Electricians who add metering to switchboards already in service need a split core current transformer: one that opens, closes round an installed insulated cable, and feeds a meter. The cable cannot be disconnected, and space beside it is short. The circuit is isolated while the transformer is fitted, by hand and without tools. It must hold itself on the cable, and must come off and go on again. Its two halves must stay joined when open, so that neither is dropped or exchanged for another.

About 30,000 are needed a year. It is a middle-priced product: cost matters, but accuracy for metering comes first. The maker builds small instrument transformers and assembles them by hand at benches. Every special tool must pay for itself, so few different shapes are wanted.

| Need | Target or limit |
|---|---|
| Cable | Insulated, 20 to 42 mm outside diameter |
| Rating | 750/5 A, class 0.5 at 0.5 VA, 50 Hz, IEC 61869-2 |
| Overload | 900 A continuous; 45 kA for 1 s |
| Insulation | 720 V highest voltage; 3 kV test for one minute |
| Surroundings | Indoors, -5 to 50 °C, IP20; winding at most 120 °C |
| Size on a 42 mm cable, all grips included | At most 80 mm wide, 80 mm along the cable, 115 mm high |
| Mass without connecting lead | At most 550 g |
| Hand force to open, close or fix | At most 40 N |
| Meter | Terminals for 0.5 to 1.5 mm² wires, 0.4 m away |

---

## What the rating asks of the iron and copper

The cable is a primary of one turn, so 5 A needs 750/5 = 150 turns. I wind 149; the missing turn makes up for the magnetising current.

The wire is 1.5 mm, or 1.77 mm². Six layers of 25 turns give a mean turn of about 91 mm, so 13.6 m of wire and 0.16 ohm warm. With 0.014 ohm of lead and 0.02 ohm of burden (0.5 VA/5²), the coil must give 5 × 0.194 = 0.97 V.

The core is 5.3 × 21 mm, about 106 mm² of iron. Flux density under the coil is 0.97/(4.44 × 50 × 149 × 106e-6) = 0.28 T. Stray flux raises it elsewhere; I estimate 0.94 T in the lower half.

The joints decide the accuracy. Stray flux aside, a gap of 0.1 mm in both takes 2 × 0.28 × 1e-4/(4π × 1e-7) = 45 A at the peak, which is 45/√2 = 32 A of the 750, or 4%. At 5 µm it is 1.6 A, or 0.2%. The faces must therefore be lapped and truly touch.

In a fault the iron saturates. At 1.9 T the coil gives only about 6.6 V, or 34 A through 0.194 ohm. Stray flux adds to that, but for one second the wire can bear it.

## Choices that set the layout

| Question | Chosen | Rejected, and why |
|---|---|---|
| Where the coil sits | On the yoke above the cable | Round one leg: it adds 23 mm across, making the case about 90 mm wide against 80 |
| How the core closes | Lower half floats on a spring | Both halves fixed: a 0.1 mm moulding error leaves gaps that take 4% of the ampere-turns |
| How the halves part | Hinge and one latch | Loose half with two latches: it can be dropped, or exchanged for one whose faces were not lapped with these |
| Wire | 1.5 mm | 1.0 mm: 0.30 ohm and 7.5 W instead of 4 W. 2.0 mm: eight layers and about 475 g of copper, so some 740 g in all |
| Grip on the cable | Two ratchet clamps | Screwed strap: needs a tool |

The window is 42.6 mm wide at the split and 43.2 mm high. Its sides lean in by 0.5° for moulding, and it still passes a 42.4 mm round.

## Bringing two lapped faces together

The lower core can rise 1.6 mm to its liner and sink 0.9 mm to four pads. A bowed leaf, 0.4 × 16 mm on feet 48 mm apart, lifts it. Its stiffness is 48 × 190,000 × 0.085/48³ = 7 N/mm. It is formed with 16° more bend than it has when fitted, which is 3.3 mm of deflection and 23 N.

Damp, heat and creep lengthen a nylon case. I allow an estimated 1.5 mm for these and for tolerances, and about 12 N is then left. That uses all but 0.1 mm of the core's rise, so the growth must be worked out before release.

In the jaw, the core's face moves from 0.8 mm above the hinge axis to 0.8 mm below it as the leaf yields. The faces therefore meet with almost no sliding. The upper legs stand 3.7 mm below the split, so the joint lies inside the jaw.

## Latch and hinge

The leaf pushes midway between hinge and latch, so the barb carries 23 × 30.9/63.8 = 11 N and the pin 12 N. The barb overlaps its catch by 0.8 mm. Both hook back by 12°, so the spring cannot work them apart. The tongue hangs on a 0.8 mm neck, and the 0.9 mm wall behind it bends too.

The hinge pin is 2 mm thick and lies outside the end wall, which lets the jaw fold back to 184°.

## Holding cables from 20 to 42 mm

The cable is pressed up into the arch. Its underside lies 27.8 mm below the split at 42 mm diameter and 5.8 mm below at 20 mm, so each clamp needs 22 mm of travel. Its teeth have a 1.6 mm pitch. A slit lets the saddle give by 1.9 mm, more than one click, so a full push leaves at least 0.3 mm of squeeze, less what creep takes.

Each pawl bends 0.9 mm over about 10 mm. At the root, 1.59 mm thick, the strain is 1.5 × 1.59 × 0.9/10² = 2.1%, which nylon takes for occasional use, but the root is sharp and needs a radius.

## Getting a coil onto a closed yoke

A rigid tube cannot turn the corners of a U-shaped core. The bobbin is therefore two identical halves keyed together round the taped yoke, and the wire binds them. A bridge on the flanges holds both wire ends and anchors the lead, so that a pull does not reach the solder.

## Pieces, materials and processes

At 30,000 a year I expect the seven moulds to pay for themselves. The bobbin half and the clamp are each used twice.

| Piece | Material | Process and what it asks |
|---|---|---|
| Housings | PA6 V0 | Injection moulding: draft; slides for cross holes; catch open below for tool steel |
| Two liners | PA6 V0 | Injection moulding: 0.3 mm ridges for ultrasonic welding |
| Cable clamps | PA6 V0 | Moulded flat, teeth facing the pull |
| Bobbin halves, terminal bridge | PBT-GF30 V0 | Injection moulding: stiff when warm; drafted flanges and posts |
| Core halves | Grain-oriented electrical steel | Strip wound, bonded, cut and lapped: round corners; kept in pairs |
| Winding | Copper winding | Wound on the closed bobbin, varnished |
| Yoke and coil wraps | Insulation winding | Polyester tape wound in place |
| Leaf spring | Stainless spring steel 301 | Sheared from strip of its own width and bowed |
| Hinge pin | Stainless steel 304 | Cold headed, knurl rolled |
| Label | Polyester film | Die cut and printed |

Bought in: a 2.5 × 100 mm cable tie and the two-core 1.5 mm² lead, 5.4 mm thick.

## Order of assembly

1. Tape the upper core, close the bobbin round it, wind, wrap and fit the bridge. Varnish with the core faces masked.
2. Tie the lead to the bridge, solder it and thread it out through the housing's notch.
3. Bed the core in silicone on the upper housing's ribs. Weld in the liner, whose crush ribs press the bobbin's flanges upward.
4. Lay leaf and lower core in the jaw and weld its liner over them.
5. Clean the faces, join the halves and press in the pin.
6. Test, label, and push in both clamps.

## Check against the brief

| Target | Verdict |
|---|---|
| Cable 20 to 42 mm | Met: a 42.4 mm round passes, and the teeth cover both ends of the range |
| 750/5 A, class 0.5 | To be tested; needs joint gaps well under 6 µm, as stray flux adds to what they take. The missing turn alone adds 0.67%; whether the magnetising current takes back at least 0.17% is still to be calculated |
| 900 A continuous, winding at most 120 °C | To be tested; estimate 102 °C in air at 50 °C |
| 45 kA for 1 s | To be tested |
| 720 V, 3 kV test | To be tested |
| -5 to 50 °C, IP20 | To be tested; there is no gasket |
| Size | Met: 67.8 mm wide, 69 mm along the cable, 104 mm high with the clamps set for 42 mm, against 80, 80 and 115 mm |
| Mass | Met: 480 g against 550 g |
| Hand force | To be tested; estimates are 15 N to close and 11 to 23 N to open. The clamps' last click also bends the saddle, a 2.7 × 2.4 mm beam over 31 mm; with fixed ends that may pass 40 N, so work it out and thin the saddle if need be |
| Holds itself on the cable, comes off and goes on again | Not shown: the saddle's creep and the strain in the latch's neck need sums |
| Halves stay joined | Met: the pin holds them through all 184° |
| Meter | Met: 0.5 m of lead outside, 1.5 mm² cores |
| Cost | Not costed; mould quotes are needed |

These weak spots remain:

- Accuracy depends on clean core faces, so they must be wiped whenever the jaw has been open. Neighbouring phases close to the jaw may add error; this stays open until I know how much.
- The hinge pin is only 8.6 mm from the window, so a bare conductor is not allowed.
- The clamps must come out before a cable can enter, and are then loose pieces. Releasing one means bending two pawls at once.
- An open secondary gives dangerous voltage peaks, so it must be shorted before the meter is removed. The model has no shorting device: the buyer must be asked if the meter's terminals have one, or I must add it. The label is printed with "Danger: high voltage when secondary is open. Short brown to blue before removing meter."; the model shows its film without the print.
- The welded inside cannot be repaired.

design.py (build123d, millimetres) builds the pieces and their assembly, and ends with product, the parts list, where each made piece names the folder of its shop programs.

FILE: design.py
"""Split core current transformer, 750/5 A, for insulated cable up to 42 mm.

Housings and liners are built with z = 0 on the upper housing's rim, the split; the cable runs along y.
"""
from math import cos, radians, sin, tan

from build123d import *


DRAFT, LOW_DRAFT = 1, 0.5
SLOPE, LOW_SLOPE = tan(radians(DRAFT)), tan(radians(LOW_DRAFT))
PLAY, CORE_PLAY = 0.2, 0.3
UP, DOWN = (0, 0, 1), (0, 0, -1)
STANDING = (Align.CENTER, Align.MIN)

# Window: IEC 61869-2 window type; shut, it passes a round of 42.4
WINDOW_X = 21.3
ARCH_H, ARCH_R = 14.2, 11
TROUGH_H, TROUGH_R = 29, 6
LINER_T, FOOT_T, LIP = 0.8, 1.2, 0.7  # the liners lie in rebates behind a lip
WELD_H, WELD_ANGLE, WELD_X, EAR_X = 0.3, 40, 20, 24.4  # ridges on the liners, drawn into the ledges that they melt into

# Upper housing
UPPER_X, UPPER_Y, UPPER_H = 30.5, 27.8, 54.5
WALL, CORNER, TOP_CHAMFER, DOME_R = 1.8, 5.6, 2, 800
STEP, STEP_ARC = 0.3, ((-32, 50.8), (0, 46.4), (32, 32))
DIMPLE_D, DIMPLE_DEEP, GATE_D = 5, 0.5, 1.6
NOTCH_W, NOTCH_X, NOTCH_Z, EAVE_Z = 7, -23.8, 48.8, 53.4
RIB_T, SEAT_X, SEAT_Y, SEAT_Z, FENCE_Z = 1, 24.8, 4.6, 30, 24  # ribs that carry the core's shoulders

# Guides and pawls
GUIDE_X, GUIDE_Y, GUIDE_H, GUIDE_FROM, GUIDE_R, GUIDE_WALL = 31.4, 34.5, 7.6, 15, 0.8, 1.3
PAWL_W, PAWL_T, PAWL_H, PAWL_ROOT, PAWL_GAP, PAWL_LEAN = 3.5, 1.4, 12.7, 1.2, 1, 0.1
PAWL_BITE, PAWL_LIFT, NAIL_GAP, LEG_PLAY, CORED_D = 0.9, 8, 0.8, 0.25, 2.4

# Latch
TONGUE_X, TONGUE_Y, SHOULDER_TOP, SHOULDER_Z, SHOULDER_R, BROW_Y, BROW_H = 32.3, 10, 0.8, -1.2, 2.7, 11.6, 2.4
SEAL_D, SEAL_PITCH, SEAL_Z = 2.5, 6.2, -5
TONGUE_BACK, TONGUE_TIP, NECK_T, NECK_GAP = 31.1, -10.6, 0.8, 0.7
CATCH_X, CATCH_Z, BARB_X, BARB_Y, BARB_LAND, LATCH_PRESS = 32.5, -8.2, 33.3, 4, 0.3, 8
HOOK = 12  # barb and catch hook back by this angle, so that the spring cannot work them apart
PANEL_T, PANEL_W, PANEL_H = 0.9, 41, 18  # the wall over the tongue is thin and clear of the liner, and bends with it
POCKET_X, POCKET_Y, POCKET_WALL, POCKET_FACE_Y = 34.5, 12.2, 1.2, 8.5
CHEEK_Z, SILL_Z, SILL_W, BAR_Z, POCKET_END = -1, -5.2, 0.9, -8.4, -25.8
FIN_X, FIN_T, FIN_Y, FIN_W, FIN_TIP_W, FIN_R, FIN_END = 32.3, 2, 4.5, 4.3, 1.5, 25, -37

# Hinge
HINGE_X, HINGE_Z, OVERTRAVEL, OPENING = 30.9, -2.9, -0.5, 184.3
KNUCKLE_R, KNUCKLE_Y, KNUCKLE_L, LUG_W, LUG_H = 2.4, 13.4, 7, 3.4, 7
PIN_D, PIN_L, PIN_HEAD_D, PIN_HEAD_H, PIN_TIP = 2, 34, 3.5, 1.2, 0.5
LUG_BORE, KNURL_D, KNURL_L = 2.1, 2.15, 3  # the fine knurl's crests rise to 2.25 and bite into the front lug
LUG_Y = KNUCKLE_Y + PLAY

# Lower housing
LOWER_X, LOWER_Y, LOWER_H, BELLY, LOWER_R = 29.6, 12.8, 41.5, 1.4, 1
END_WALL, SIDE_WALL, FLOOR_T = 1.1, 1.6, 1.1  # the walls guide the lower core
RIM_Z = -0.5  # the seam is the latch's overtravel
WING_Y, WING_CORNER, WING_TIP, WING_ROOT, WING_WALL = 27.4, 1.6, -6.6, -12, 1.2
SKID_W, SKID_H = 2, 3  # bevels on the latch end's wings push a leaning clamp aside

# Core, coil and spring
CORE_X, CORE_T, CORE_W, CORE_R = 22.5, 5.3, 21, 0.8
FLOAT, SINK = 1.6, 0.9  # the lower core's travel up to the liner, as the case grows with damp and heat, and down to the floor's pads
CUT_Z = HINGE_Z - FLOAT / 2  # the cut faces lie inside the jaw, at the height where they meet without sliding
YOKE_Z, KEEL_Z = 30, -TROUGH_H - LINER_T - FLOAT - CORE_T  # middle of the upper yoke, underside of the lower
UPPER_LEG, LOWER_LEG = YOKE_Z - CORE_T / 2 - CUT_Z, CUT_Z - KEEL_Z - CORE_T
TURNS, WIRE_D = 149, 1.5  # 750 / 5 = 150, less one turn that makes up for the magnetising current
COIL_L, BUILD = 41, 10  # six layers of 25 turns, 1.57 over the enamel, stack to 9.4; the rest is for their bow
FILM_T, FILM_BACK = 0.15, 0.3
BORE_W, BORE_H, BOBBIN_T, BOBBIN_R = CORE_W + 2 * (FILM_T + PLAY), CORE_T + 2 * FILM_T, 1.2, 1.5
FLANGE_T, FLANGE_W, FLANGE_H, FLANGE_R = 1.3, 46, 14.8, 8
TAB_W, KEY_L, KEY_H, CRUSH = 4, 12, 1.5, 0.15
TAIL_X, TAIL_Y, TAIL_H = 22.6, 4.5, 5
TAPE_W, TAPE_T = 40.6, 0.3
BRIDGE_X, BRIDGE_W, BRIDGE_T, POST_X, POST_L, POST_H = 24.3, 16, 1, 8, 5, 6.4
LEAF_T, LEAF_W, LEAF_FOOT_X, LEAF_TIP, LEAF_R, LEAF_ANGLE, LEAF_FREE = 0.4, 16, 24, 2.5, 6, 6.1, 16  # presses with about 23 N
LEAF_TIP_ANGLE = 10  # the tips stay off the floor when the jaw is open
PAD_X, PAD_L, PAD_W = 20, 2, 3

# Cable clamp, built flat with y = 0 at its lowest point
CLAMP_T, CLAMP_H, CLAMP_R, PLATE_H = 2.4, 72, 0.3, 15.5
LEG_X, LEG_W, LEG_CORNER = 25.6, 6.4, 1.6
PLATE_ARC, PLATE_SIDE = (21.4, 4.9), 13
TEETH, PITCH, TOOTH_DEEP, TOOTH_W, TOOTH_LAND, TEETH_FROM = 32, 1.6, 1, 4.8, 0.2, 16
SADDLE_X, SADDLE_LOW, SADDLE_HIGH, SADDLE_R, SADDLE_T = 18, 22.1, 25.3, 4.5, 2.7
SLIT, SLIT_END_W, SLIT_FROM = 1.9, 2.4, 15.2
BAR_X, BAR_FROM, BAR_W, BAR_H, LENS_RISE, LENS_H = 25.2, 9.4, 1.6, 1.1, 2.8, 0.4
PAWL_Z = TEETH_FROM + 23 * PITCH - LOWER_H  # the pawls stand in the 23rd tooth
CLAMP_Y = UPPER_Y + PLAY / 2
PAWL_Y = UPPER_Y + CLAMP_T + LEG_PLAY

# Label and lead
LABEL_W, LABEL_H, LABEL_T, LABEL_R, LABEL_Z = 26.5, 23, 0.1, 2, 27
LEAD_D = 5.4  # 5 A takes 2 x 1.5 mm2, here with the thin walls of EN 50306
LEAD_INSIDE, LEAD_L = 32.3, 520  # 0.5 m lies outside
LEAD_ANGLE, LEAD_STRAIGHT, HANK_R, HANK_TURN = 35, 72, 37, 665
TIE_X, TIE_SLOT, TIE_BAR_L, TIE_BAR_T = -11, 3, 20, 1.4  # the lead is tied to a bar on the terminal bridge
TIE_W, TIE_T, TIE_HEAD = 2.5, 1, (4.7, 3.6, 5)  # cable tie 2.5 x 100
LEAD_Z = YOKE_Z + FLANGE_H + BRIDGE_T + LEAD_D / 2


def drafted(start, end, angle, mode=Mode.ADD):
    """Extrudes the last plan sketch from z = start to z = end, its sides leaning in by angle."""
    root = Plane((0, 0, start), z_dir=(0, 0, end - start))
    for prism in (Pos(Z=start) * extrude(amount=end - start, dir=UP, mode=Mode.PRIVATE)).solids():
        add(prism.draft(prism.faces().filter_by(Plane.XY, reverse=True), root, angle), mode=mode)


def window(high, radius, grow=0):
    """One half of the window, right through along y; high is negative for the lower half."""
    x, top = WINDOW_X + grow, high + (grow if high > 0 else -grow)
    lean = abs(top) * LOW_SLOPE
    with BuildPart() as half:
        with BuildSketch(Plane.XZ) as outline:
            corners = [(-x, 0), (x, 0), (x - lean, top), (lean - x, top)]
            Polygon(*corners[::1 if high > 0 else -1], align=None)
            fillet([v for v in outline.vertices() if abs(v.Y) > 1], radius + grow)
        extrude(amount=GUIDE_Y + 1, both=True)
    return half.part


def upper_prism(inset):
    """The upper housing's drafted octagon, inset from its outside."""
    with BuildPart() as prism:
        with BuildSketch() as plan:
            Rectangle(2 * UPPER_X, 2 * UPPER_Y)
            chamfer(plan.vertices(), CORNER)
            if inset:
                offset(amount=-inset, kind=Kind.INTERSECTION)
        drafted(0, UPPER_H + 1, DRAFT)
    return prism.part


def up_to_arc(arc):
    """All that lies between the split and an arc through three points (x, z)."""
    with BuildPart() as room:
        with BuildSketch(Plane.XZ):
            with BuildLine():
                ThreePointArc(*arc)
                Polyline(arc[2], (arc[2][0], 0), (arc[0][0], 0), arc[0])
            make_face()
        extrude(amount=GUIDE_Y, both=True)
    return room.part


def belly(inset):
    """All between the split and the lower housing's bowed bottom."""
    return up_to_arc([(x, inset - LOWER_H + (BELLY if x else 0)) for x in (-GUIDE_X, 0, GUIDE_X)])


def domed(inset, top, bevel=0):
    """The upper housing's octagon under its shallow dome."""
    with BuildPart() as body:
        add(upper_prism(inset))
        if bevel:
            chamfer(body.edges().group_by(Axis.Z)[-1], bevel + 1)
        with Locations((0, 0, top - DOME_R)):
            Sphere(DOME_R, rotation=(90, 0, 0), mode=Mode.INTERSECT)
    return body.part


def upper_room():
    """The hollow of the upper housing, with the liner's rebate."""
    with BuildPart() as room:
        add(domed(WALL, UPPER_H - WALL))
        add(upper_liner_blank())
        with BuildSketch(Plane.XZ):  # behind the latch's thin wall
            Polygon((0, 0), (0, FENCE_Z), (WALL + PLAY + FENCE_Z * SLOPE - UPPER_X, FENCE_Z),
                    (PANEL_T + PANEL_H * SLOPE - UPPER_X, PANEL_H), (PANEL_T - UPPER_X, 0), align=None)
        extrude(amount=PANEL_W / 2, both=True)
        with BuildSketch(Plane.XZ):  # the roof's edge is bevelled along the lead
            low = EAVE_Z - WALL
            Polygon((NOTCH_X, EAVE_Z), (NOTCH_X, low), (NOTCH_X + WALL / tan(radians(LEAD_ANGLE / 2)), low), align=None)
        extrude(amount=NOTCH_W / 2, both=True)
    return room.part


def guide():
    """The guide at +x, +y with its pawl."""
    with BuildPart() as loop:
        with BuildSketch():
            with Locations((GUIDE_X, GUIDE_Y)):
                RectangleRounded(GUIDE_X - WINDOW_X + 2, GUIDE_Y - GUIDE_FROM, GUIDE_R, align=Align.MAX)
        drafted(0, GUIDE_H, DRAFT)
        fillet(loop.edges().group_by(Axis.Z)[-1], GUIDE_R / 2)
        with BuildSketch():  # the leg's slot
            with Locations((LEG_X, PAWL_Y)):
                Rectangle(LEG_W + 2 * PLAY, PAWL_Y - UPPER_Y, align=(Align.CENTER, Align.MAX))
        drafted(0, GUIDE_H, -LOW_DRAFT, Mode.SUBTRACT)
        with BuildSketch():  # room for the pawl to bend
            with Locations((LEG_X, GUIDE_Y - GUIDE_WALL)):
                Rectangle(PAWL_W + 2 * PAWL_GAP, GUIDE_Y - GUIDE_WALL - CLAMP_Y, align=(Align.CENTER, Align.MAX))
        drafted(PAWL_ROOT, GUIDE_H, -LOW_DRAFT, Mode.SUBTRACT)
        with BuildPart():  # pawl
            with BuildSketch(Plane.YZ.offset(LEG_X)):
                face, tip = PAWL_Y + PAWL_LEAN, CLAMP_Y + CLAMP_T - PAWL_BITE
                Polygon((PAWL_Y, 0), (face + PAWL_T + PAWL_H * LOW_SLOPE, 0), (face + PAWL_T, PAWL_H), (face + NAIL_GAP, PAWL_H),
                        (face, PAWL_Z), (tip, PAWL_Z), (tip, PAWL_Z - TOOTH_LAND / 2), (face, PAWL_Z - PITCH), align=None)
            extrude(amount=PAWL_W, both=True)
            with BuildSketch(Plane.XZ) as front:
                with Locations((LEG_X, 0)):
                    Trapezoid(PAWL_W, PAWL_H, 90 - LOW_DRAFT, align=STANDING)
                fillet(front.vertices().group_by(Axis.Y)[-1], GUIDE_R / 2)
            extrude(amount=-GUIDE_Y, mode=Mode.INTERSECT)
    return loop.part


def on_hook(x):
    """The point of the latch's bearing face that lies x from the middle."""
    return -x, CATCH_Z + (x - BARB_X) * tan(radians(HOOK))


def tongue_bar():
    """The section of the latch tongue and its barb, as wide as the brow."""
    shank, root = CATCH_X - PLAY / 2, GUIDE_X - NECK_T
    with BuildPart() as bar:
        with BuildSketch(Plane.XZ):
            with BuildLine():
                top = (SHOULDER_TOP * SLOPE - GUIDE_X, SHOULDER_TOP)
                RadiusArc((-TONGUE_X, SHOULDER_Z), top, SHOULDER_R)
                Polyline(top, (-root, SHOULDER_TOP), (PLAY / 2 - TONGUE_BACK, 0), (-TONGUE_BACK, CATCH_Z),
                         (-TONGUE_BACK - BARB_LAND, TONGUE_TIP), (-TONGUE_BACK - NECK_T, TONGUE_TIP),
                         (-BARB_X, CATCH_Z - BARB_LAND), on_hook(BARB_X), on_hook(shank), (-TONGUE_X, SHOULDER_Z))
            make_face()
        extrude(amount=BROW_Y, both=True)
    return bar.part


def tongue():
    """The latch tongue. A sealing wire goes in at its two holes, down through the jaw's pocket and back outside it."""
    with BuildPart() as latch:
        add(tongue_bar())
        with BuildSketch(Plane.YZ):
            Polygon((0, BROW_H), (0, TONGUE_TIP), (BARB_Y - PLAY, TONGUE_TIP), (BARB_Y, CATCH_Z + BARB_LAND),
                    (TONGUE_Y - PLAY, SILL_Z), (TONGUE_Y, 0), (TONGUE_Y, BROW_H), align=None)
            mirror(about=Plane.YZ)
            with Locations((-SEAL_PITCH / 2, SEAL_Z), (SEAL_PITCH / 2, SEAL_Z)):
                Circle(SEAL_D / 2, mode=Mode.SUBTRACT)
        extrude(amount=-POCKET_X, mode=Mode.INTERSECT)
    return latch.part


def neck_room():
    """Frees the tongue behind and at its sides, so that it hangs from the top of the brow"""
    with BuildPart() as room:
        with BuildSketch():
            with Locations((-GUIDE_X, 0)):
                Rectangle(2 * WALL, 2 * (TONGUE_Y + NECK_GAP), align=(Align.MIN, Align.CENTER))
                Rectangle(2 * NECK_T, 2 * TONGUE_Y, mode=Mode.SUBTRACT)
        extrude(amount=BROW_H - NECK_T)
        fillet(room.edges().filter_by(Axis.Y).group_by(Axis.Z)[-1].group_by(Axis.X)[1], NECK_T / 2)
    return room.part


def make_upper_housing():
    with BuildPart() as housing:
        add(domed(STEP, UPPER_H, TOP_CHAMFER))
        with BuildPart():  # the skin stands out under a sweeping step
            add(upper_prism(0))
            add(up_to_arc(STEP_ARC), mode=Mode.INTERSECT)
        with BuildPart():
            add(guide())
            mirror(about=Plane.YZ)
            mirror(about=Plane.XZ)
        with BuildPart() as brow:  # root of the tongue
            with BuildSketch():
                with Locations((-GUIDE_X, 0)):
                    Rectangle(WALL, 2 * BROW_Y, align=(Align.MIN, Align.CENTER))
            drafted(0, BROW_H, DRAFT)
            fillet(brow.edges().group_by(Axis.Z)[-1].sort_by(Axis.X)[0], GUIDE_R)
        add(neck_room(), mode=Mode.SUBTRACT)
        add(tongue())
        with BuildPart():  # hinge lugs
            with BuildSketch(Plane.XZ.offset(LUG_Y)):
                Polygon((HINGE_X - KNUCKLE_R, HINGE_Z), (HINGE_X + KNUCKLE_R, HINGE_Z), (HINGE_X + KNUCKLE_R, 0),
                        (UPPER_X - PLAY, LUG_H), (HINGE_X - KNUCKLE_R, 0), align=None)
                with Locations((HINGE_X, HINGE_Z)):
                    Circle(KNUCKLE_R)
                    Circle(LUG_BORE / 2, mode=Mode.SUBTRACT)
            extrude(amount=LUG_W)
            mirror(about=Plane.XZ)
        add(upper_room(), mode=Mode.SUBTRACT)
        add(window(ARCH_H, ARCH_R), mode=Mode.SUBTRACT)
        add(corner_pins(), mode=Mode.SUBTRACT)
        with BuildPart():  # ribs: seats on the core's shoulders, and fences beside them
            for y, z in ((SEAT_Y, SEAT_Z), (BORE_W / 2 + PLAY + RIB_T / 2, FENCE_Z)):
                with BuildSketch():
                    with Locations((SEAT_X, y)):
                        Rectangle(UPPER_X - SEAT_X, RIB_T, align=(Align.MIN, Align.CENTER))
                drafted(z, UPPER_H - WALL, -LOW_DRAFT)
            mirror(about=Plane.YZ)
            with BuildSketch():  # and a spine over each lug
                with Locations((HINGE_X - KNUCKLE_R, LUG_Y)):
                    Rectangle(KNUCKLE_R, LUG_W, align=Align.MIN)
            drafted(0, UPPER_H - WALL, -DRAFT)
            mirror(about=Plane.XZ)
            add(upper_prism(LIP), mode=Mode.INTERSECT)
            add(Pos(Z=CUT_Z) * core_half(UPPER_LEG, FILM_T), mode=Mode.SUBTRACT)
        add(notch(), mode=Mode.SUBTRACT)
        dimple_r = DIMPLE_D**2 / (8 * DIMPLE_DEEP) + DIMPLE_DEEP / 2
        with Locations((0, 0, UPPER_H - DIMPLE_DEEP + dimple_r)):
            Sphere(dimple_r, rotation=(90, 0, 0), mode=Mode.SUBTRACT)
        with Locations((0, 0, UPPER_H - DIMPLE_DEEP)):  # the gate's stub, sunk in its dimple
            Cylinder(GATE_D / 2, 2 * DIMPLE_DEEP)
    return housing.part


def corner_pins():
    """Holes that core out the guides' roots"""
    with BuildPart() as pins:
        with BuildSketch():
            with GridLocations(2 * (GUIDE_X - CORED_D), 2 * (UPPER_Y - CORED_D), 2, 2):
                Circle(CORED_D / 2)
        drafted(0, GUIDE_H - WALL, DRAFT)
    return pins.part


def notch():
    """The lead's way out."""
    with BuildPart() as way:
        with BuildSketch():
            with Locations((NOTCH_X, 0)):
                Rectangle(GUIDE_X + NOTCH_X, NOTCH_W, align=(Align.MAX, Align.CENTER))
        drafted(NOTCH_Z, UPPER_H, -3 * DRAFT)
    return way.part


def weld_ridges(high, radius, y, foot_z):
    """A liner's energy directors, as moulded: along both edges of its bow, and on its four feet"""
    way, base = (1 if high > 0 else -1), WELD_H * tan(radians(WELD_ANGLE))
    with BuildPart() as ridges:
        crest = section(window(high, radius, LINER_T + WELD_H), Plane.XZ.offset(y), mode=Mode.PRIVATE)
        extrude(crest, base, both=True, taper=90 - WELD_ANGLE)
        add(window(high, radius, LINER_T / 2), mode=Mode.SUBTRACT)
        Box(2 * WELD_X, 2 * UPPER_Y, 2 * LOWER_H, mode=Mode.INTERSECT)
        with BuildSketch(Plane.YZ.offset(CORE_X), Plane.YZ.offset(PLAY - EAR_X)):
            with Locations((-y - PLAY, foot_z)):
                Polygon((-way * base, 0), (way * base, 0), (0, way * WELD_H), align=None)
        extrude(amount=EAR_X - PLAY - CORE_X)
        mirror(about=Plane.XZ)
    return ridges.part


def upper_liner_blank(play=0):
    with BuildPart() as blank:
        add(window(ARCH_H, ARCH_R, LINER_T))
        Box(2 * UPPER_X, 2 * UPPER_Y, FOOT_T, align=(Align.CENTER, Align.CENTER, Align.MIN))
        add(upper_prism(LIP + play), mode=Mode.INTERSECT)
    return blank.part


def make_upper_liner():
    back, flange_z, rib = WINDOW_X + LINER_T, YOKE_Z - FLANGE_H, LINER_T / 2
    with BuildPart() as liner:
        add(upper_liner_blank(PLAY))
        add(weld_ridges(ARCH_H, ARCH_R, UPPER_Y - (WALL + LIP + PLAY) / 2 - ARCH_H * SLOPE, FOOT_T))
        with BuildPart():  # crush ribs under the bobbin's flanges press the core onto its seats
            with BuildSketch(Plane.YZ.offset(COIL_L / 2 - RIB_T)):
                with GridLocations(CORE_W, 0, 2, 1):
                    Polygon((-rib - PLAY, FOOT_T), (rib + PLAY, FOOT_T), (rib, flange_z - LINER_T),
                            (0, flange_z + CRUSH), (-rib, flange_z - LINER_T), align=None)
            extrude(amount=RIB_T + FLANGE_T)
            mirror(about=Plane.YZ)
        add(window(ARCH_H, ARCH_R), mode=Mode.SUBTRACT)
        with BuildSketch():  # the core's legs pass through the feet
            with GridLocations(back + UPPER_X, 0, 2, 1):
                Rectangle(UPPER_X - back, BORE_W)
            with Locations((-UPPER_X, 0)):  # room for the latch's wall to bend
                Rectangle(2 * WALL, PANEL_W)
            with Locations((HINGE_X - PLAY, 0)), GridLocations(0, 2 * LUG_Y + LUG_W, 1, 2):  # notches for the lugs
                Rectangle(2 * KNUCKLE_R, LUG_W + 2 * PLAY)
        extrude(amount=FOOT_T, mode=Mode.SUBTRACT)
    return liner.part


def lower_prism(x, y, radius=0):
    """A drafted block that hangs from the lower housing's rim."""
    with BuildPart() as prism:
        with BuildSketch() as plan:
            Rectangle(2 * x, 2 * y)
            if radius:
                fillet(plan.vertices(), radius)
        drafted(RIM_Z, -LOWER_H - 1, LOW_DRAFT)
    return prism.part


def wings(wall=0):
    """The four wings that cover the upper half's feet; with a wall, their hollows."""
    inner, root = WINDOW_X + wall if wall else WINDOW_X - 1, LOWER_Y if wall else LOWER_Y - SIDE_WALL
    with BuildPart() as collar:
        with BuildSketch() as plan:
            for side, outer, tip in ((-1, UPPER_X, 2 * wall), (1, HINGE_X - KNUCKLE_R - PLAY if wall else LOWER_X, wall)):
                with Locations((side * (inner + outer - wall) / 2, root)):
                    Rectangle(outer - wall - inner, WING_Y - tip - root, align=STANDING)
            tips = plan.vertices().group_by(Axis.Y)[-1].sort_by(Axis.X)
            chamfer([tips[0], tips[-1]], WING_CORNER - wall / 2)
        drafted(RIM_Z, WING_ROOT - 2, LOW_DRAFT)
        split(bisect_by=Plane((0, WING_Y, WING_TIP + 1.5 * wall), z_dir=(0, WING_ROOT - WING_TIP, WING_Y - LOWER_Y)))
        if not wall:
            under = collar.faces().filter_by(lambda f: f.normal_at().Z < -0.5).sort_by(Axis.X)[0]
            chamfer(under.edges().sort_by(Axis.X)[0], WING_WALL)
        mirror(about=Plane.XZ)
    return collar.part


def lower_liner_blank(play=0):
    with BuildPart() as blank:
        add(window(-TROUGH_H, TROUGH_R, LINER_T))
        with Locations((0, 0, RIM_Z)):  # its ears are welded too, and hold the tops of the cheeks
            Box(2 * (EAR_X - play), 2 * LOWER_Y, 2 * FOOT_T)
        add(lower_prism(LOWER_X, LOWER_Y - LIP - play), mode=Mode.INTERSECT)
    return blank.part


def skids():
    """What the bevels take off the tips of the latch end's wings."""
    with BuildPart() as bevels:
        with BuildSketch(Plane.YZ):
            Polygon((WING_Y - SKID_W, RIM_Z), (WING_Y, RIM_Z - SKID_H), (WING_Y, RIM_Z), align=None)
            mirror(about=Plane.YZ)
        extrude(amount=-GUIDE_X)
    return bevels.part


def lower_room():
    """The hollows of the lower housing that open upward: core trough, rebate, wings and latch pocket."""
    with BuildPart() as room:
        add(lower_prism(LOWER_X - END_WALL, LOWER_Y - SIDE_WALL))
        add(belly(FLOOR_T), mode=Mode.INTERSECT)
        add(lower_liner_blank())
        add(wings(WING_WALL))
        with BuildSketch():  # the finger's gap between the cheeks
            with Locations((PLAY / 2 - LOWER_X, 0)):
                Rectangle(POCKET_X - LOWER_X + 1, 2 * (POCKET_Y - POCKET_WALL), align=(Align.MAX, Align.CENTER))
        drafted(RIM_Z, SILL_Z, LOW_DRAFT)
        with BuildSketch():  # throat
            throat = CATCH_X - CATCH_Z * LOW_SLOPE
            Polygon((-LOWER_X, -TONGUE_Y), (-LOWER_X, TONGUE_Y), (-throat, POCKET_FACE_Y), (-throat, -POCKET_FACE_Y), align=None)
        drafted(RIM_Z, POCKET_END + POCKET_WALL, LOW_DRAFT)
        for z, x, y in ((SILL_Z, POCKET_X - SILL_W, POCKET_Y - SIDE_WALL), (CATCH_Z + PLAY, CATCH_X - PLAY / 4, POCKET_FACE_Y - 1)):
            with BuildSketch(Plane.XY.offset(z)):  # the lead-in runs right down to the catch, and throws an unlatched jaw open
                with Locations((-x, 0)):
                    Rectangle(x - LOWER_X + 3 * z * SLOPE, 2 * y, align=(Align.MIN, Align.CENTER))
        loft(ruled=True)
    return room.part


def tunnel():
    """The opening under the catch, between the fins."""
    with BuildPart() as way:
        with BuildSketch():
            with Locations((-BARB_X - PLAY / 2, 0)):
                Rectangle(BARB_X - LOWER_X + 1, 2 * FIN_Y, align=(Align.MIN, Align.CENTER))
        drafted(CATCH_Z + 1, FIN_END - 1, -LOW_DRAFT)
        split(bisect_by=Plane(Pos(-BARB_X, 0, CATCH_Z) * Rot(Y=HOOK)), keep=Keep.BOTTOM)
        add(lower_prism(LOWER_X, LOWER_Y), mode=Mode.SUBTRACT)
    return way.part


def make_lower_housing():
    root = LOWER_X - LOWER_R
    with BuildPart() as housing:
        add(lower_prism(LOWER_X, LOWER_Y, LOWER_R))
        add(belly(0), mode=Mode.INTERSECT)
        fillet(housing.faces().sort_by(Axis.Z)[0].edges(), LOWER_R / 2)
        add(wings())
        with BuildPart() as cheeks:  # latch pocket: cheeks and sill
            with BuildSketch():
                with Locations((-POCKET_X, 0)):
                    Rectangle(POCKET_X - root, 2 * POCKET_Y, align=(Align.MIN, Align.CENTER))
            drafted(CHEEK_Z, BAR_Z, LOW_DRAFT)
            chamfer(cheeks.edges().group_by(Axis.Z)[-1].sort_by(Axis.X)[0], POCKET_WALL)
        with BuildSketch():  # its bevelled shroud
            face = POCKET_X + (BAR_Z - CHEEK_Z) * LOW_SLOPE
            Polygon((-root, 0), (-root, LOWER_Y - LOWER_R / 2), (-face, POCKET_FACE_Y), (-face, 0), align=None)
            mirror(about=Plane.XZ)
        drafted(BAR_Z, POCKET_END, LOW_DRAFT)
        with BuildPart():  # two fins hang under it, clear of the wall
            with BuildSketch(Plane.YZ):
                with BuildLine():
                    top, tip = (FIN_Y + FIN_W, POCKET_END), (FIN_Y + FIN_TIP_W, FIN_END)
                    RadiusArc(top, tip, FIN_R)
                    Polyline(tip, (FIN_Y, FIN_END), (FIN_Y, POCKET_END), top)
                make_face()
                mirror(about=Plane.YZ)
            extrude(amount=-POCKET_X)
            with BuildSketch():
                with Locations((-FIN_X, 0)):
                    Rectangle(FIN_T, 2 * POCKET_Y)
            drafted(POCKET_END, FIN_END, DRAFT, Mode.INTERSECT)
        with BuildSketch(Plane.XZ):  # the end wall swings past the upper core's leg
            with Locations((HINGE_X, HINGE_Z)):
                Polygon((-KNUCKLE_R - PLAY, 3 * PLAY), (3 * PLAY - KNUCKLE_R, KNUCKLE_R + RIM_Z), (0, KNUCKLE_R + RIM_Z),
                        (0, -HINGE_Z), (-KNUCKLE_R - PLAY, -HINGE_Z), align=None)
        extrude(amount=LOWER_Y - SIDE_WALL, both=True, mode=Mode.SUBTRACT)
        with Locations((HINGE_X, 0, HINGE_Z)), GridLocations(0, 2 * KNUCKLE_Y - KNUCKLE_L, 1, 2):  # knuckles
            Cylinder(KNUCKLE_R, KNUCKLE_L, rotation=(90, 0, 0))
        with BuildPart(mode=Mode.SUBTRACT):  # room for the lugs and the pin
            with BuildSketch():
                with Locations((HINGE_X - KNUCKLE_R - PLAY, KNUCKLE_Y)):
                    Rectangle(3 * KNUCKLE_R, WING_Y, align=Align.MIN)
            drafted(0, WING_ROOT - 1, -LOW_DRAFT)
            add(pin_hole())
            mirror(about=Plane.XZ)
        add([lower_room(), window(-TROUGH_H, TROUGH_R), tunnel(), skids()], mode=Mode.SUBTRACT)
        with BuildSketch():  # pads guide the spring and stop the core
            with GridLocations(2 * PAD_X, LEAF_W + PAD_W + 3 * PLAY, 2, 2):
                Rectangle(PAD_L, PAD_W)
        drafted(KEEL_Z - SINK, FLOOR_T - LOWER_H, -DRAFT)
    return housing.part


def pin_hole():
    """The running hole through the front knuckle."""
    with BuildPart() as hole:
        with BuildSketch(Plane.XZ.offset(LUG_Y)):
            with Locations((HINGE_X, HINGE_Z)):
                Circle((PIN_D + PLAY) / 2)
        extrude(amount=-KNUCKLE_L - PLAY)
    return hole.part


def leg_mouths():
    """Room for the upper core's legs between the lower liner's ears, with a lead-in on the cheeks"""
    back = WINDOW_X + LINER_T
    with BuildPart() as mouths:
        with BuildSketch(Plane.XZ):
            Polygon((back - CORE_PLAY, RIM_Z), (back - PLAY / 4, RIM_Z - FOOT_T), (LOWER_X, RIM_Z - FOOT_T), (LOWER_X, RIM_Z), align=None)
            mirror(about=Plane.YZ)
        extrude(amount=LOWER_Y - SIDE_WALL - PLAY / 2, both=True)
    return mouths.part


def make_lower_liner():
    with BuildPart() as liner:
        add(lower_liner_blank(PLAY / 2))
        add(weld_ridges(-TROUGH_H, TROUGH_R, LOWER_Y - (SIDE_WALL + LIP) / 2 - TROUGH_H * LOW_SLOPE, RIM_Z - FOOT_T))
        add([window(-TROUGH_H, TROUGH_R), leg_mouths()], mode=Mode.SUBTRACT)
    return liner.part


def core_half(leg, skin=0):
    """A U cut from the wound loop, standing on its two faces; skin thickens it all round."""
    with BuildPart() as core:
        with BuildSketch(Plane.XZ):
            for grow, mode in ((CORE_T + skin, Mode.ADD), (-skin, Mode.SUBTRACT)):
                RectangleRounded(2 * (CORE_X + grow), 2 * (leg + grow), CORE_R + grow, mode=mode)
        extrude(amount=CORE_W / 2 + skin, both=True)
        split(bisect_by=Plane.XY)
    return core.part


def make_upper_core():
    return core_half(UPPER_LEG)


def make_lower_core():
    return core_half(LOWER_LEG)


def make_yoke_wrap():
    """Three plies of film round the yoke and down both legs part the iron from the winding and from the split"""
    with BuildPart() as film:
        add(core_half(UPPER_LEG, FILM_T))
        add(core_half(UPPER_LEG), mode=Mode.SUBTRACT)
        split(bisect_by=Plane.XY.offset(FILM_BACK))
    return film.part


def bobbin_key(way):
    """The key (DOWN) on one wall of the tube, or its notch (UP) in the other; they pilot the two halves."""
    with BuildPart() as key:
        with BuildSketch(Plane((0, way[2] * BORE_W / 2, 0), (1, 0, 0), (0, -way[2], 0))):
            Trapezoid(KEY_L, KEY_H, 90 - DRAFT, align=STANDING)
        extrude(amount=-BOBBIN_T)
    return key.part


def make_bobbin_half():
    with BuildPart() as bobbin:
        with BuildSketch():
            with GridLocations(COIL_L + FLANGE_T, 0, 2, 1):
                Rectangle(FLANGE_T, FLANGE_W + 1)
        drafted(0, FLANGE_H + BRIDGE_T, LOW_DRAFT)
        with BuildSketch(Plane.YZ) as flange:
            Trapezoid(FLANGE_W, FLANGE_H, 90 - LOW_DRAFT, align=STANDING)
            fillet(flange.vertices().group_by(Axis.Y)[-1], FLANGE_R)
            Rectangle(TAB_W, FLANGE_H + BRIDGE_T, align=STANDING)  # tab for the terminal bridge
            with Locations((0, FLANGE_H)), GridLocations(2 * TAIL_Y, 0, 2, 1):  # lead-out slots, down to the tube
                Trapezoid(WIRE_D + 2 * PLAY, FLANGE_H - BORE_H / 2 - BOBBIN_T, 90 - LOW_DRAFT, rotation=180, align=STANDING, mode=Mode.SUBTRACT)
        extrude(amount=CORE_X, both=True, mode=Mode.INTERSECT)
        with BuildSketch(Plane.YZ):
            RectangleRounded(BORE_W + 2 * BOBBIN_T, BORE_H + 2 * BOBBIN_T, BOBBIN_R)
        extrude(amount=(COIL_L + FLANGE_T) / 2, both=True)
        split(bisect_by=Plane.XY)
        Box(2 * CORE_X, BORE_W, BORE_H, mode=Mode.SUBTRACT)
        add(bobbin_key(DOWN))
        add(bobbin_key(UP), mode=Mode.SUBTRACT)
    return bobbin.part


def coil_layer(start, end, length):
    """A sleeve round the bobbin's tube, from one height of build to another."""
    with BuildPart() as layer:
        with BuildSketch(Plane.YZ):
            for build, mode in ((end, Mode.ADD), (start, Mode.SUBTRACT)):
                RectangleRounded(BORE_W + 2 * (BOBBIN_T + build), BORE_H + 2 * (BOBBIN_T + build), BOBBIN_R + build, mode=mode)
        extrude(amount=length / 2, both=True)
    return layer.part


def make_winding():
    """The turns of enamelled wire, as one solid"""
    with BuildPart() as winding:
        add(coil_layer(0, BUILD, COIL_L))
        for y, build in ((-TAIL_Y, WIRE_D / 2 + PLAY), (TAIL_Y, BUILD - WIRE_D)):  # start (S1) and finish (S2) rise outside the flange
            z = BORE_H / 2 + BOBBIN_T + build
            with BuildLine():
                FilletPolyline((COIL_L / 2, y, z), (TAIL_X, y, z), (TAIL_X, y, FLANGE_H + BRIDGE_T + TAIL_H), radius=WIRE_D)
            with BuildSketch(Plane((COIL_L / 2, y, z), z_dir=(1, 0, 0))):
                Circle(WIRE_D / 2)
            sweep()
    return winding.part


def make_coil_wrap():
    return coil_layer(BUILD, BUILD + TAPE_T, TAPE_W)


def make_terminal_bridge():
    """Spans the flanges: it holds the winding's ends as solder posts, and anchors the lead clear of the coil"""
    with BuildPart() as bridge:
        with BuildSketch():
            RectangleRounded(2 * BRIDGE_X, BRIDGE_W, BRIDGE_T)
            with GridLocations(COIL_L + FLANGE_T, 0, 2, 1):
                Rectangle(FLANGE_T, TAB_W + PLAY, mode=Mode.SUBTRACT)
            with Locations((TAIL_X, -TAIL_Y), (TAIL_X, TAIL_Y)):
                Circle((WIRE_D + PLAY) / 2, mode=Mode.SUBTRACT)
        extrude(amount=BRIDGE_T)
        add(tie_window(), mode=Mode.SUBTRACT)
        with BuildSketch():  # the bar that the lead is tied to, and posts; the roof over them keeps the bridge on its tabs
            with Locations((TIE_X, LEAD_D / 2)):
                Rectangle(TIE_BAR_L, TIE_BAR_T, align=STANDING)
            with Locations((POST_X, 0)), GridLocations(0, BRIDGE_W - 2 * BRIDGE_T, 1, 2):
                Rectangle(POST_L, TIE_BAR_T)
        drafted(BRIDGE_T, BRIDGE_T + POST_H, DRAFT)
        with Locations((TIE_X, 0, BRIDGE_T + POST_H)):  # the tie lies in a notch, and cannot slide along the bar
            Box(TIE_SLOT, BRIDGE_W, 2 * TIE_T, mode=Mode.SUBTRACT)
    return bridge.part


def tie_window():
    """The cable tie's way through the bridge, under the lead and the bar."""
    with BuildPart() as way:
        with BuildSketch():
            with Locations((TIE_X, TIE_BAR_T / 2)):
                Rectangle(TIE_SLOT, LEAD_D + TIE_BAR_T + 2 * (TIE_T + PLAY))
        extrude(amount=BRIDGE_T)
    return way.part


def make_cable_tie():
    """Drawn tight round the lead and its bar, with the head beside the lead"""
    with BuildPart() as tie:
        with BuildSketch(Plane.YZ):
            for grow, mode in ((TIE_T, Mode.ADD), (0, Mode.SUBTRACT)):
                Circle(LEAD_D / 2 + grow, mode=mode)
                Rectangle(LEAD_D / 2 + TIE_BAR_T + grow, LEAD_D + 2 * grow, align=(Align.MIN, Align.CENTER), mode=mode)
        extrude(amount=TIE_W / 2, both=True)
        fillet(tie.edges().filter_by(Axis.X).group_by(Axis.Y)[-1], TIE_T)
        with Locations((0, -(LEAD_D + PLAY) / 2)):
            Box(*TIE_HEAD, align=(Align.CENTER, Align.MAX, Align.CENTER))
    return tie.part


def make_leaf_spring():
    """A bowed leaf as fitted; z = 0 is the top of its crown."""
    angle, middle = radians(LEAF_ANGLE), LEAF_R + LEAF_T / 2
    apex = middle / cos(angle) - LEAF_R - LEAF_T
    foot = apex - LEAF_FOOT_X * tan(angle)
    tip = (LEAF_FOOT_X + LEAF_TIP * cos(radians(LEAF_TIP_ANGLE)), foot + LEAF_TIP * sin(radians(LEAF_TIP_ANGLE)))
    with BuildPart() as leaf:
        with BuildLine(Plane.XZ) as bow:
            FilletPolyline((-tip[0], tip[1]), (-LEAF_FOOT_X, foot), (0, apex), (LEAF_FOOT_X, foot), tip, radius=middle)
        with BuildSketch(Plane(bow.wire() @ 0, (0, 1, 0), bow.wire() % 0)):
            Rectangle(LEAF_W, LEAF_T)
        sweep()
    return leaf.part


def saddle(inset, side):
    """The saddle's outline, inset at its hollow top and at its sides."""
    x = SADDLE_X - side
    shoulder = SADDLE_LOW - inset + (SADDLE_HIGH - SADDLE_LOW) * (x / SADDLE_X) ** 2
    foot = SLIT_FROM + SLIT_END_W / 2 if inset else PLATE_H
    with BuildSketch() as outline:
        with BuildLine():
            ThreePointArc((-x, shoulder), (0, SADDLE_LOW - inset), (x, shoulder))
            Polyline((x, shoulder), (x, foot), (-x, foot), (-x, shoulder))
        make_face()
        fillet(outline.vertices().group_by(Axis.Y)[-1], max(SADDLE_R - side, 1))
    return outline.sketch


def make_cable_clamp():
    outer, inner = LEG_X + LEG_W / 2, LEG_X - LEG_W / 2
    with BuildPart() as clamp:
        with BuildSketch() as outline:
            with BuildLine():
                TangentArc((0, 0), PLATE_ARC, tangent=(1, 0))
                Polyline(PLATE_ARC, (outer, PLATE_SIDE), (outer, CLAMP_H), (inner, CLAMP_H), (inner, PLATE_H), (0, PLATE_H), (0, 0))
            make_face()
            chamfer(outline.vertices().group_by(Axis.Y)[-1], LEG_CORNER)
            fillet(outline.vertices().filter_by(lambda v: v.X > 1 and abs(v.Y - PLATE_H) > 1), LEG_CORNER)
            mirror(about=Plane.YZ)
            add(saddle(0, 0))
            add(saddle(SADDLE_T, SADDLE_T), mode=Mode.SUBTRACT)  # the saddle gives by more than one click before its slit shuts
            add(saddle(SADDLE_T + SLIT, SADDLE_T + SLIT_END_W))
            with Locations((0, SLIT_FROM + SLIT_END_W / 2)), GridLocations(2 * (SADDLE_X - SADDLE_T) - SLIT_END_W, 0, 2, 1):
                Circle(SLIT_END_W / 2, mode=Mode.SUBTRACT)
        extrude(amount=CLAMP_T)
        fillet(clamp.faces().sort_by(Axis.Z)[-1].outer_wire().edges(), CLAMP_R)
        with BuildSketch():  # thumb bar, and the lens that stiffens it
            with Locations((0, BAR_FROM)):
                RectangleRounded(2 * BAR_X, BAR_W, BAR_W / 3, align=STANDING)
        drafted(CLAMP_T, CLAMP_T + BAR_H, 5)
        with BuildSketch(Plane.XY.offset(CLAMP_T)):
            with BuildLine():
                ends = [(side * (BAR_X - 1), BAR_FROM + BAR_W - PLAY) for side in (-1, 1)]
                SagittaArc(*ends, LENS_RISE)
                Line(*ends)
            make_face()
        extrude(amount=LENS_H)
        with BuildSketch(Plane.YZ.offset(-LEG_X), Plane.YZ.offset(LEG_X)):  # ratchet teeth, sunk between rails
            with Locations(*[(TEETH_FROM + k * PITCH, CLAMP_T) for k in range(TEETH)]):
                Polygon((TOOTH_LAND, 0), (PITCH, -TOOTH_DEEP), (PITCH, 0), align=None)
        extrude(amount=TOOTH_W / 2, both=True, mode=Mode.SUBTRACT)
    return clamp.part


def make_label():
    with BuildPart() as label:
        with BuildSketch():
            RectangleRounded(LABEL_H, LABEL_W, LABEL_R)
        extrude(amount=LABEL_T)
    return label.part


def make_hinge_pin():
    """One pin through both lugs and both knuckles, knurled under its head"""
    with BuildPart() as pin:
        with BuildSketch(Plane.XZ):
            with BuildLine():
                TangentArc((0, PIN_HEAD_H), (PIN_HEAD_D / 2, 0), tangent=(1, 0))
                Polyline((PIN_HEAD_D / 2, 0), (KNURL_D / 2, 0), (KNURL_D / 2, -KNURL_L), (PIN_D / 2, -KNURL_L - PLAY),
                         (PIN_D / 2, PIN_TIP - PIN_L), ((PIN_D - PIN_TIP) / 2, -PIN_L), (0, -PIN_L), (0, PIN_HEAD_H))
            make_face()
        revolve(axis=Axis.Z)
    return pin.part


if __name__ == "__main__":
    def at(x, y, z):
        """A point given from the split, in the product's frame."""
        return [x, y, z + LOWER_H]

    bobbin_half, cable_clamp = make_bobbin_half(), make_cable_clamp()
    on_split, on_cut, on_yoke = (Pos(at(0, 0, z)) for z in (0, CUT_Z, YOKE_Z))
    assembly = Compound(children=[
        on_split * make_upper_housing(),  # Upper housing-1
        on_split * make_upper_liner(),  # Upper liner-1
        on_cut * make_upper_core(),  # Upper core-1
        on_cut * make_yoke_wrap(),  # Yoke wrap-1
        *[on_yoke * Rot(X=turn) * bobbin_half for turn in (0, 180)],  # Bobbin half
        on_yoke * make_winding(),  # Winding-1
        on_yoke * make_coil_wrap(),  # Coil wrap-1
        on_yoke * Pos(Z=FLANGE_H) * make_terminal_bridge(),  # Terminal bridge-1
        Pos(at(TIE_X, 0, LEAD_Z)) * make_cable_tie(),  # Cable tie-1
        on_split * make_lower_housing(),  # Lower housing-1
        on_split * make_lower_liner(),  # Lower liner-1
        on_cut * Rot(X=180) * make_lower_core(),  # Lower core-1
        Pos(at(0, 0, KEEL_Z)) * make_leaf_spring(),  # Leaf spring-1
        Pos(at(HINGE_X, -LUG_Y - LUG_W, HINGE_Z)) * Rot(X=90) * make_hinge_pin(),  # Hinge pin-1
        *[Rot(Z=turn) * Pos(0, -CLAMP_Y, 0) * Rot(X=90) * cable_clamp for turn in (0, 180)],  # Cable clamp
        Pos(at(LABEL_Z * SLOPE - UPPER_X, 0, LABEL_Z)) * Rot(Y=DRAFT - 90) * make_label(),  # Label-1
    ])

    def made(folder, material, finish, **more):
        return {"folder": folder, "material": material, "finish": finish, **more}

    def pawl(name, x, side):
        ys = sorted((side * (CLAMP_Y + 1), side * (GUIDE_Y - GUIDE_WALL - PLAY)))
        return {"name": name, "of": "Upper housing-1", "range": [0, PAWL_LIFT], "axis": [-side, 0, 0],
                "box": [[x - PAWL_W / 2 - PLAY, ys[0], PAWL_ROOT + PLAY], [x + PAWL_W / 2 + PLAY, ys[1], PAWL_H + 1]],
                "at": at(x, side * (PAWL_Y + PAWL_T / 2), PAWL_ROOT + PLAY)}

    grey, black = "#484b52 plastic", "#141414 plastic"
    clamps = (("front", -1, "Cable clamp-1"), ("rear", 1, "Cable clamp-2"))
    legs = (("left", -LEG_X), ("right", LEG_X))
    stroke, neck_z = LOWER_H - PLATE_H, BROW_H - 1.5 * NECK_T
    outlet = Pos(at(NOTCH_X - 2, 0, (NOTCH_Z + EAVE_Z) / 2)) * Rot(Y=LEAD_ANGLE)

    def hank(turn):
        """A point of the lead's loose coil, so many degrees round it"""
        return list((outlet * Pos(-LEAD_STRAIGHT, 2 * LEAD_D * turn / 360, -HANK_R) * Rot(Y=-turn) * Pos(Z=HANK_R)).position)

    lead_way = [list(outlet.position), *map(hank, range(0, HANK_TURN - 20, 20))]
    product = {
        "name": "Split core current transformer 750/5 A",
        "yearly": 30000,
        "pieces": {
            "Upper housing": made("upper_housing", "PA6 V0", grey),
            "Lower housing": made("lower_housing", "PA6 V0", grey),
            "Upper liner": made("upper_liner", "PA6 V0", black),
            "Lower liner": made("lower_liner", "PA6 V0", black),
            "Cable clamp": made("cable_clamp", "PA6 V0", black),
            "Bobbin half": made("bobbin_half", "PBT-GF30 V0", "#e4dfd0 plastic"),
            "Terminal bridge": made("terminal_bridge", "PBT-GF30 V0", "#e4dfd0 plastic"),
            "Upper core": made("upper_core", "grain-oriented electrical steel", "steel"),
            "Lower core": made("lower_core", "grain-oriented electrical steel", "steel"),
            "Winding": made("winding", "copper winding", "copper"),
            "Yoke wrap": made("yoke_wrap", "insulation winding", "#e0c030 plastic"),
            "Coil wrap": made("coil_wrap", "insulation winding", "#e0c030 plastic"),
            "Leaf spring": made("leaf_spring", "stainless spring steel 301", "stainless steel", flexible=True),
            "Label": made("label", "polyester film", "#dcdadb plastic"),
            "Hinge pin": made("hinge_pin", "stainless steel 304", "stainless steel"),
            "Cable tie": {"bought": "cable tie 2.5 x 100, heat-stabilised nylon 125 C, 80 N", "material": "pa66", "finish": black,
                          "grams": 0.3, "flexible": True},
        },
        "bodies": {
            "head": ["Upper housing-1"],
            "jaw": ["Lower housing-1", "Lower liner-1", "Leaf spring-1"],
            "floating core": ["Lower core-1"],
            **{f"{end} clamp": [copy] for end, _, copy in clamps},
        },
        "joins": [
            ["Yoke wrap-1", "Upper housing-1", "glue"],  # silicone beds the taped core on its seats; the liner's ribs hold it there
            ["Yoke wrap-1", "Upper core-1", "glue"],  # both wraps and the label are self-adhesive
            *[[f"Bobbin half-{n}", other, "glue"] for n in (1, 2) for other in ("Yoke wrap-1", "Winding-1")],  # varnish
            ["Terminal bridge-1", "Bobbin half-1", "glue"],  # varnish
            ["Coil wrap-1", "Winding-1", "glue"],
            ["Cable tie-1", "Terminal bridge-1", "tie"],
            ["Upper liner-1", "Upper housing-1", "weld"],  # both ultrasonic
            ["Lower liner-1", "Lower housing-1", "weld"],
            ["Hinge pin-1", "Upper housing-1", "press"],
            ["Label-1", "Upper housing-1", "glue"],
        ],
        "limbs": [  # each bends along its length, and the latch bends its wall too
            {"name": "latch", "of": "Upper housing-1", "range": [0, LATCH_PRESS], "at": at(NECK_T / 2 - GUIDE_X, 0, neck_z), "axis": [0, -1, 0],
             "box": [[-POCKET_X, -TONGUE_Y - PLAY, TONGUE_TIP - 1], [-LOWER_X, TONGUE_Y + PLAY, neck_z]]},
            *[pawl(f"{end} {leg} pawl", x, side) for end, side, _ in clamps for leg, x in legs],
        ],
        "joints": [
            {"name": "open", "type": "hinge", "on": "head", "moves": "jaw", "at": at(HINGE_X, 0, HINGE_Z), "axis": [0, -1, 0],
             "range": [OVERTRAVEL, OPENING], "after": {"latch": LATCH_PRESS}, "holds_by": "hand"},  # unlatched, it swings free
            {"name": "float", "type": "slide", "on": "jaw", "moves": "floating core", "at": at(0, 0, KEEL_Z), "axis": UP,
             "range": [-SINK, FLOAT]},
            # Both pawls hold a clamp; it goes down, and comes out, only while both are lifted
            *[{"name": f"{end} push", "type": "slide", "on": "head", "moves": f"{end} clamp", "at": at(0, side * (CLAMP_Y + CLAMP_T / 2), 0),
               "axis": UP, "range": [LOWER_H - CLAMP_H, stroke], "comes_out": True, "holds_by": [f"{end} left pawl", copy]} for end, side, copy in clamps],
        ],
        "followers": [
            {"joint": "float", "between": ["Lower core-1", "Upper core-1"], "toward": 1},
            *[{"joint": f"{end} {leg} pawl", "between": [f"{end} {leg} pawl", copy], "toward": -1} for end, _, copy in clamps for leg, _ in legs],
        ],
        "stops": [
            {"joint": "open", "at": OVERTRAVEL, "between": ["Lower housing-1", "Upper housing-1"]},
            {"joint": "open", "at": 0, "between": ["Lower housing-1", "latch"]},  # the barb holds the jaw shut against the leaf
            {"joint": "open", "at": OPENING, "between": ["Lower housing-1", "Upper housing-1"]},
            {"joint": "float", "at": FLOAT, "between": ["Lower core-1", "Lower liner-1"]},
            {"joint": "float", "at": -SINK, "between": ["Lower core-1", "Lower housing-1"]},
            *[{"joint": f"{end} push", "at": stroke, "between": [copy, "Upper housing-1"]} for end, _, copy in clamps],
        ],
        # The leaf stands on both its feet
        "springs": [{"copy": "Leaf spring-1", "to": ["floating core", at(0, 0, KEEL_Z)],
                     "from": ["jaw", at(LEAF_FOOT_X, 0, KEEL_Z - LEAF_T - LEAF_FOOT_X * tan(radians(LEAF_ANGLE)))]}],
        "harnesses": [{
            "name": "Secondary lead", "after": "@coil",
            "ends": {"coil": {"on": "Winding-1", "by": "solder", "at": at(TAIL_X - WIRE_D / 2, 0, LEAD_Z), "out": [-1, 0, 0],
                              "row": [0, 1, 0], "pitch": 2 * TAIL_Y},
                     "meter": {"by": "open", "at": hank(HANK_TURN), "out": DOWN}},  # its cores end in ferrules
            "holds": {"grip": {"by": "Cable tie-1", "at": at(TIE_X, 0, LEAD_Z), "along": [1, 0, 0]}},
            "runs": [["coil", LEAD_INSIDE, "grip"], {"via": ["grip", LEAD_L, *lead_way, "meter"], "dressed": True}],
            "cables": [{"kind": "2x1.5 thin-wall XLPE cable 125 C", "d": LEAD_D, "from": "coil", "to": "meter",
                        "cores": [["S1", "1", "1", "brown", 5], ["S2", "2", "2", "blue", 5]]}]}],
        "order": [
            {"group": "coil", "steps": [
                {"put": ["Upper core-1"]},
                {"put": ["Yoke wrap-1"], "in_place": "wound"},
                {"put": ["Bobbin half-1"], "from": UP, "travel": 10},
                {"put": ["Bobbin half-2"], "from": DOWN, "travel": 35},
                {"put": ["Winding-1"], "in_place": "wound"},
                {"put": ["Coil wrap-1"], "in_place": "wound"},
                {"put": ["Terminal bridge-1"], "from": UP, "travel": 10},
                {"put": ["Cable tie-1"], "in_place": "tied"}]},
            {"put": ["@coil"]},
            {"put": ["Upper housing-1"], "from": UP, "travel": 70},  # the lead is first threaded out through the notch
            {"put": ["Upper liner-1"], "from": DOWN, "travel": 35},
            {"group": "jaw", "steps": [
                {"put": ["Lower housing-1"]},
                *[{"put": [copy], "from": UP, "travel": 45} for copy in ("Leaf spring-1", "Lower core-1", "Lower liner-1")]]},
            {"put": ["@jaw"], "from": DOWN, "travel": 20},
            {"put": ["Hinge pin-1"], "from": [0, -1, 0], "travel": 55},
            {"put": ["Label-1"], "from": [-1, 0, 0], "travel": 10},
            {"put": ["Cable clamp-1", "Cable clamp-2"], "from": DOWN, "travel": 75},
        ],
        "show": [
            {"move": {"latch": LATCH_PRESS}, "seconds": 0.4},
            {"move": {"open": 100}, "seconds": 1.3},
            {"move": {"open": 0}, "seconds": 1.3},
            {"move": {"latch": 0}, "seconds": 0.3},
            *[{"move": {f"{end} push": 10 * PITCH}, "seconds": 1.3} for end, _, _ in clamps],
        ],
        "stands": False,
        "mounted": ["Upper housing-1"],  # it hangs on the primary cable, between its arches and the clamps
        # The size is the case's, without the lead; volts, amps and ka (for 1 s) are the primary's.
        "spec": {"size": [67, 69, 96], "grams": 480, "volts": 720, "amps": 750, "hz": 50, "ka": 45, "watts_lost": 5, "cooling": "AN", "ip": 20,
                 # Both halves form the window. It is meant for insulated cable; a sleeved 40 x 10 bar passes too.
                 "mates": [["Upper liner-1", "round cable 42.4"], ["Upper liner-1", "CT window 40"]],
                 # Before it lifts off, the jaw is swung open and both clamps are pulled out
                 "swap": {"pull": UP, "grip": "Upper housing-1", "release": "latch", "live": False, "tools": False}},
    }
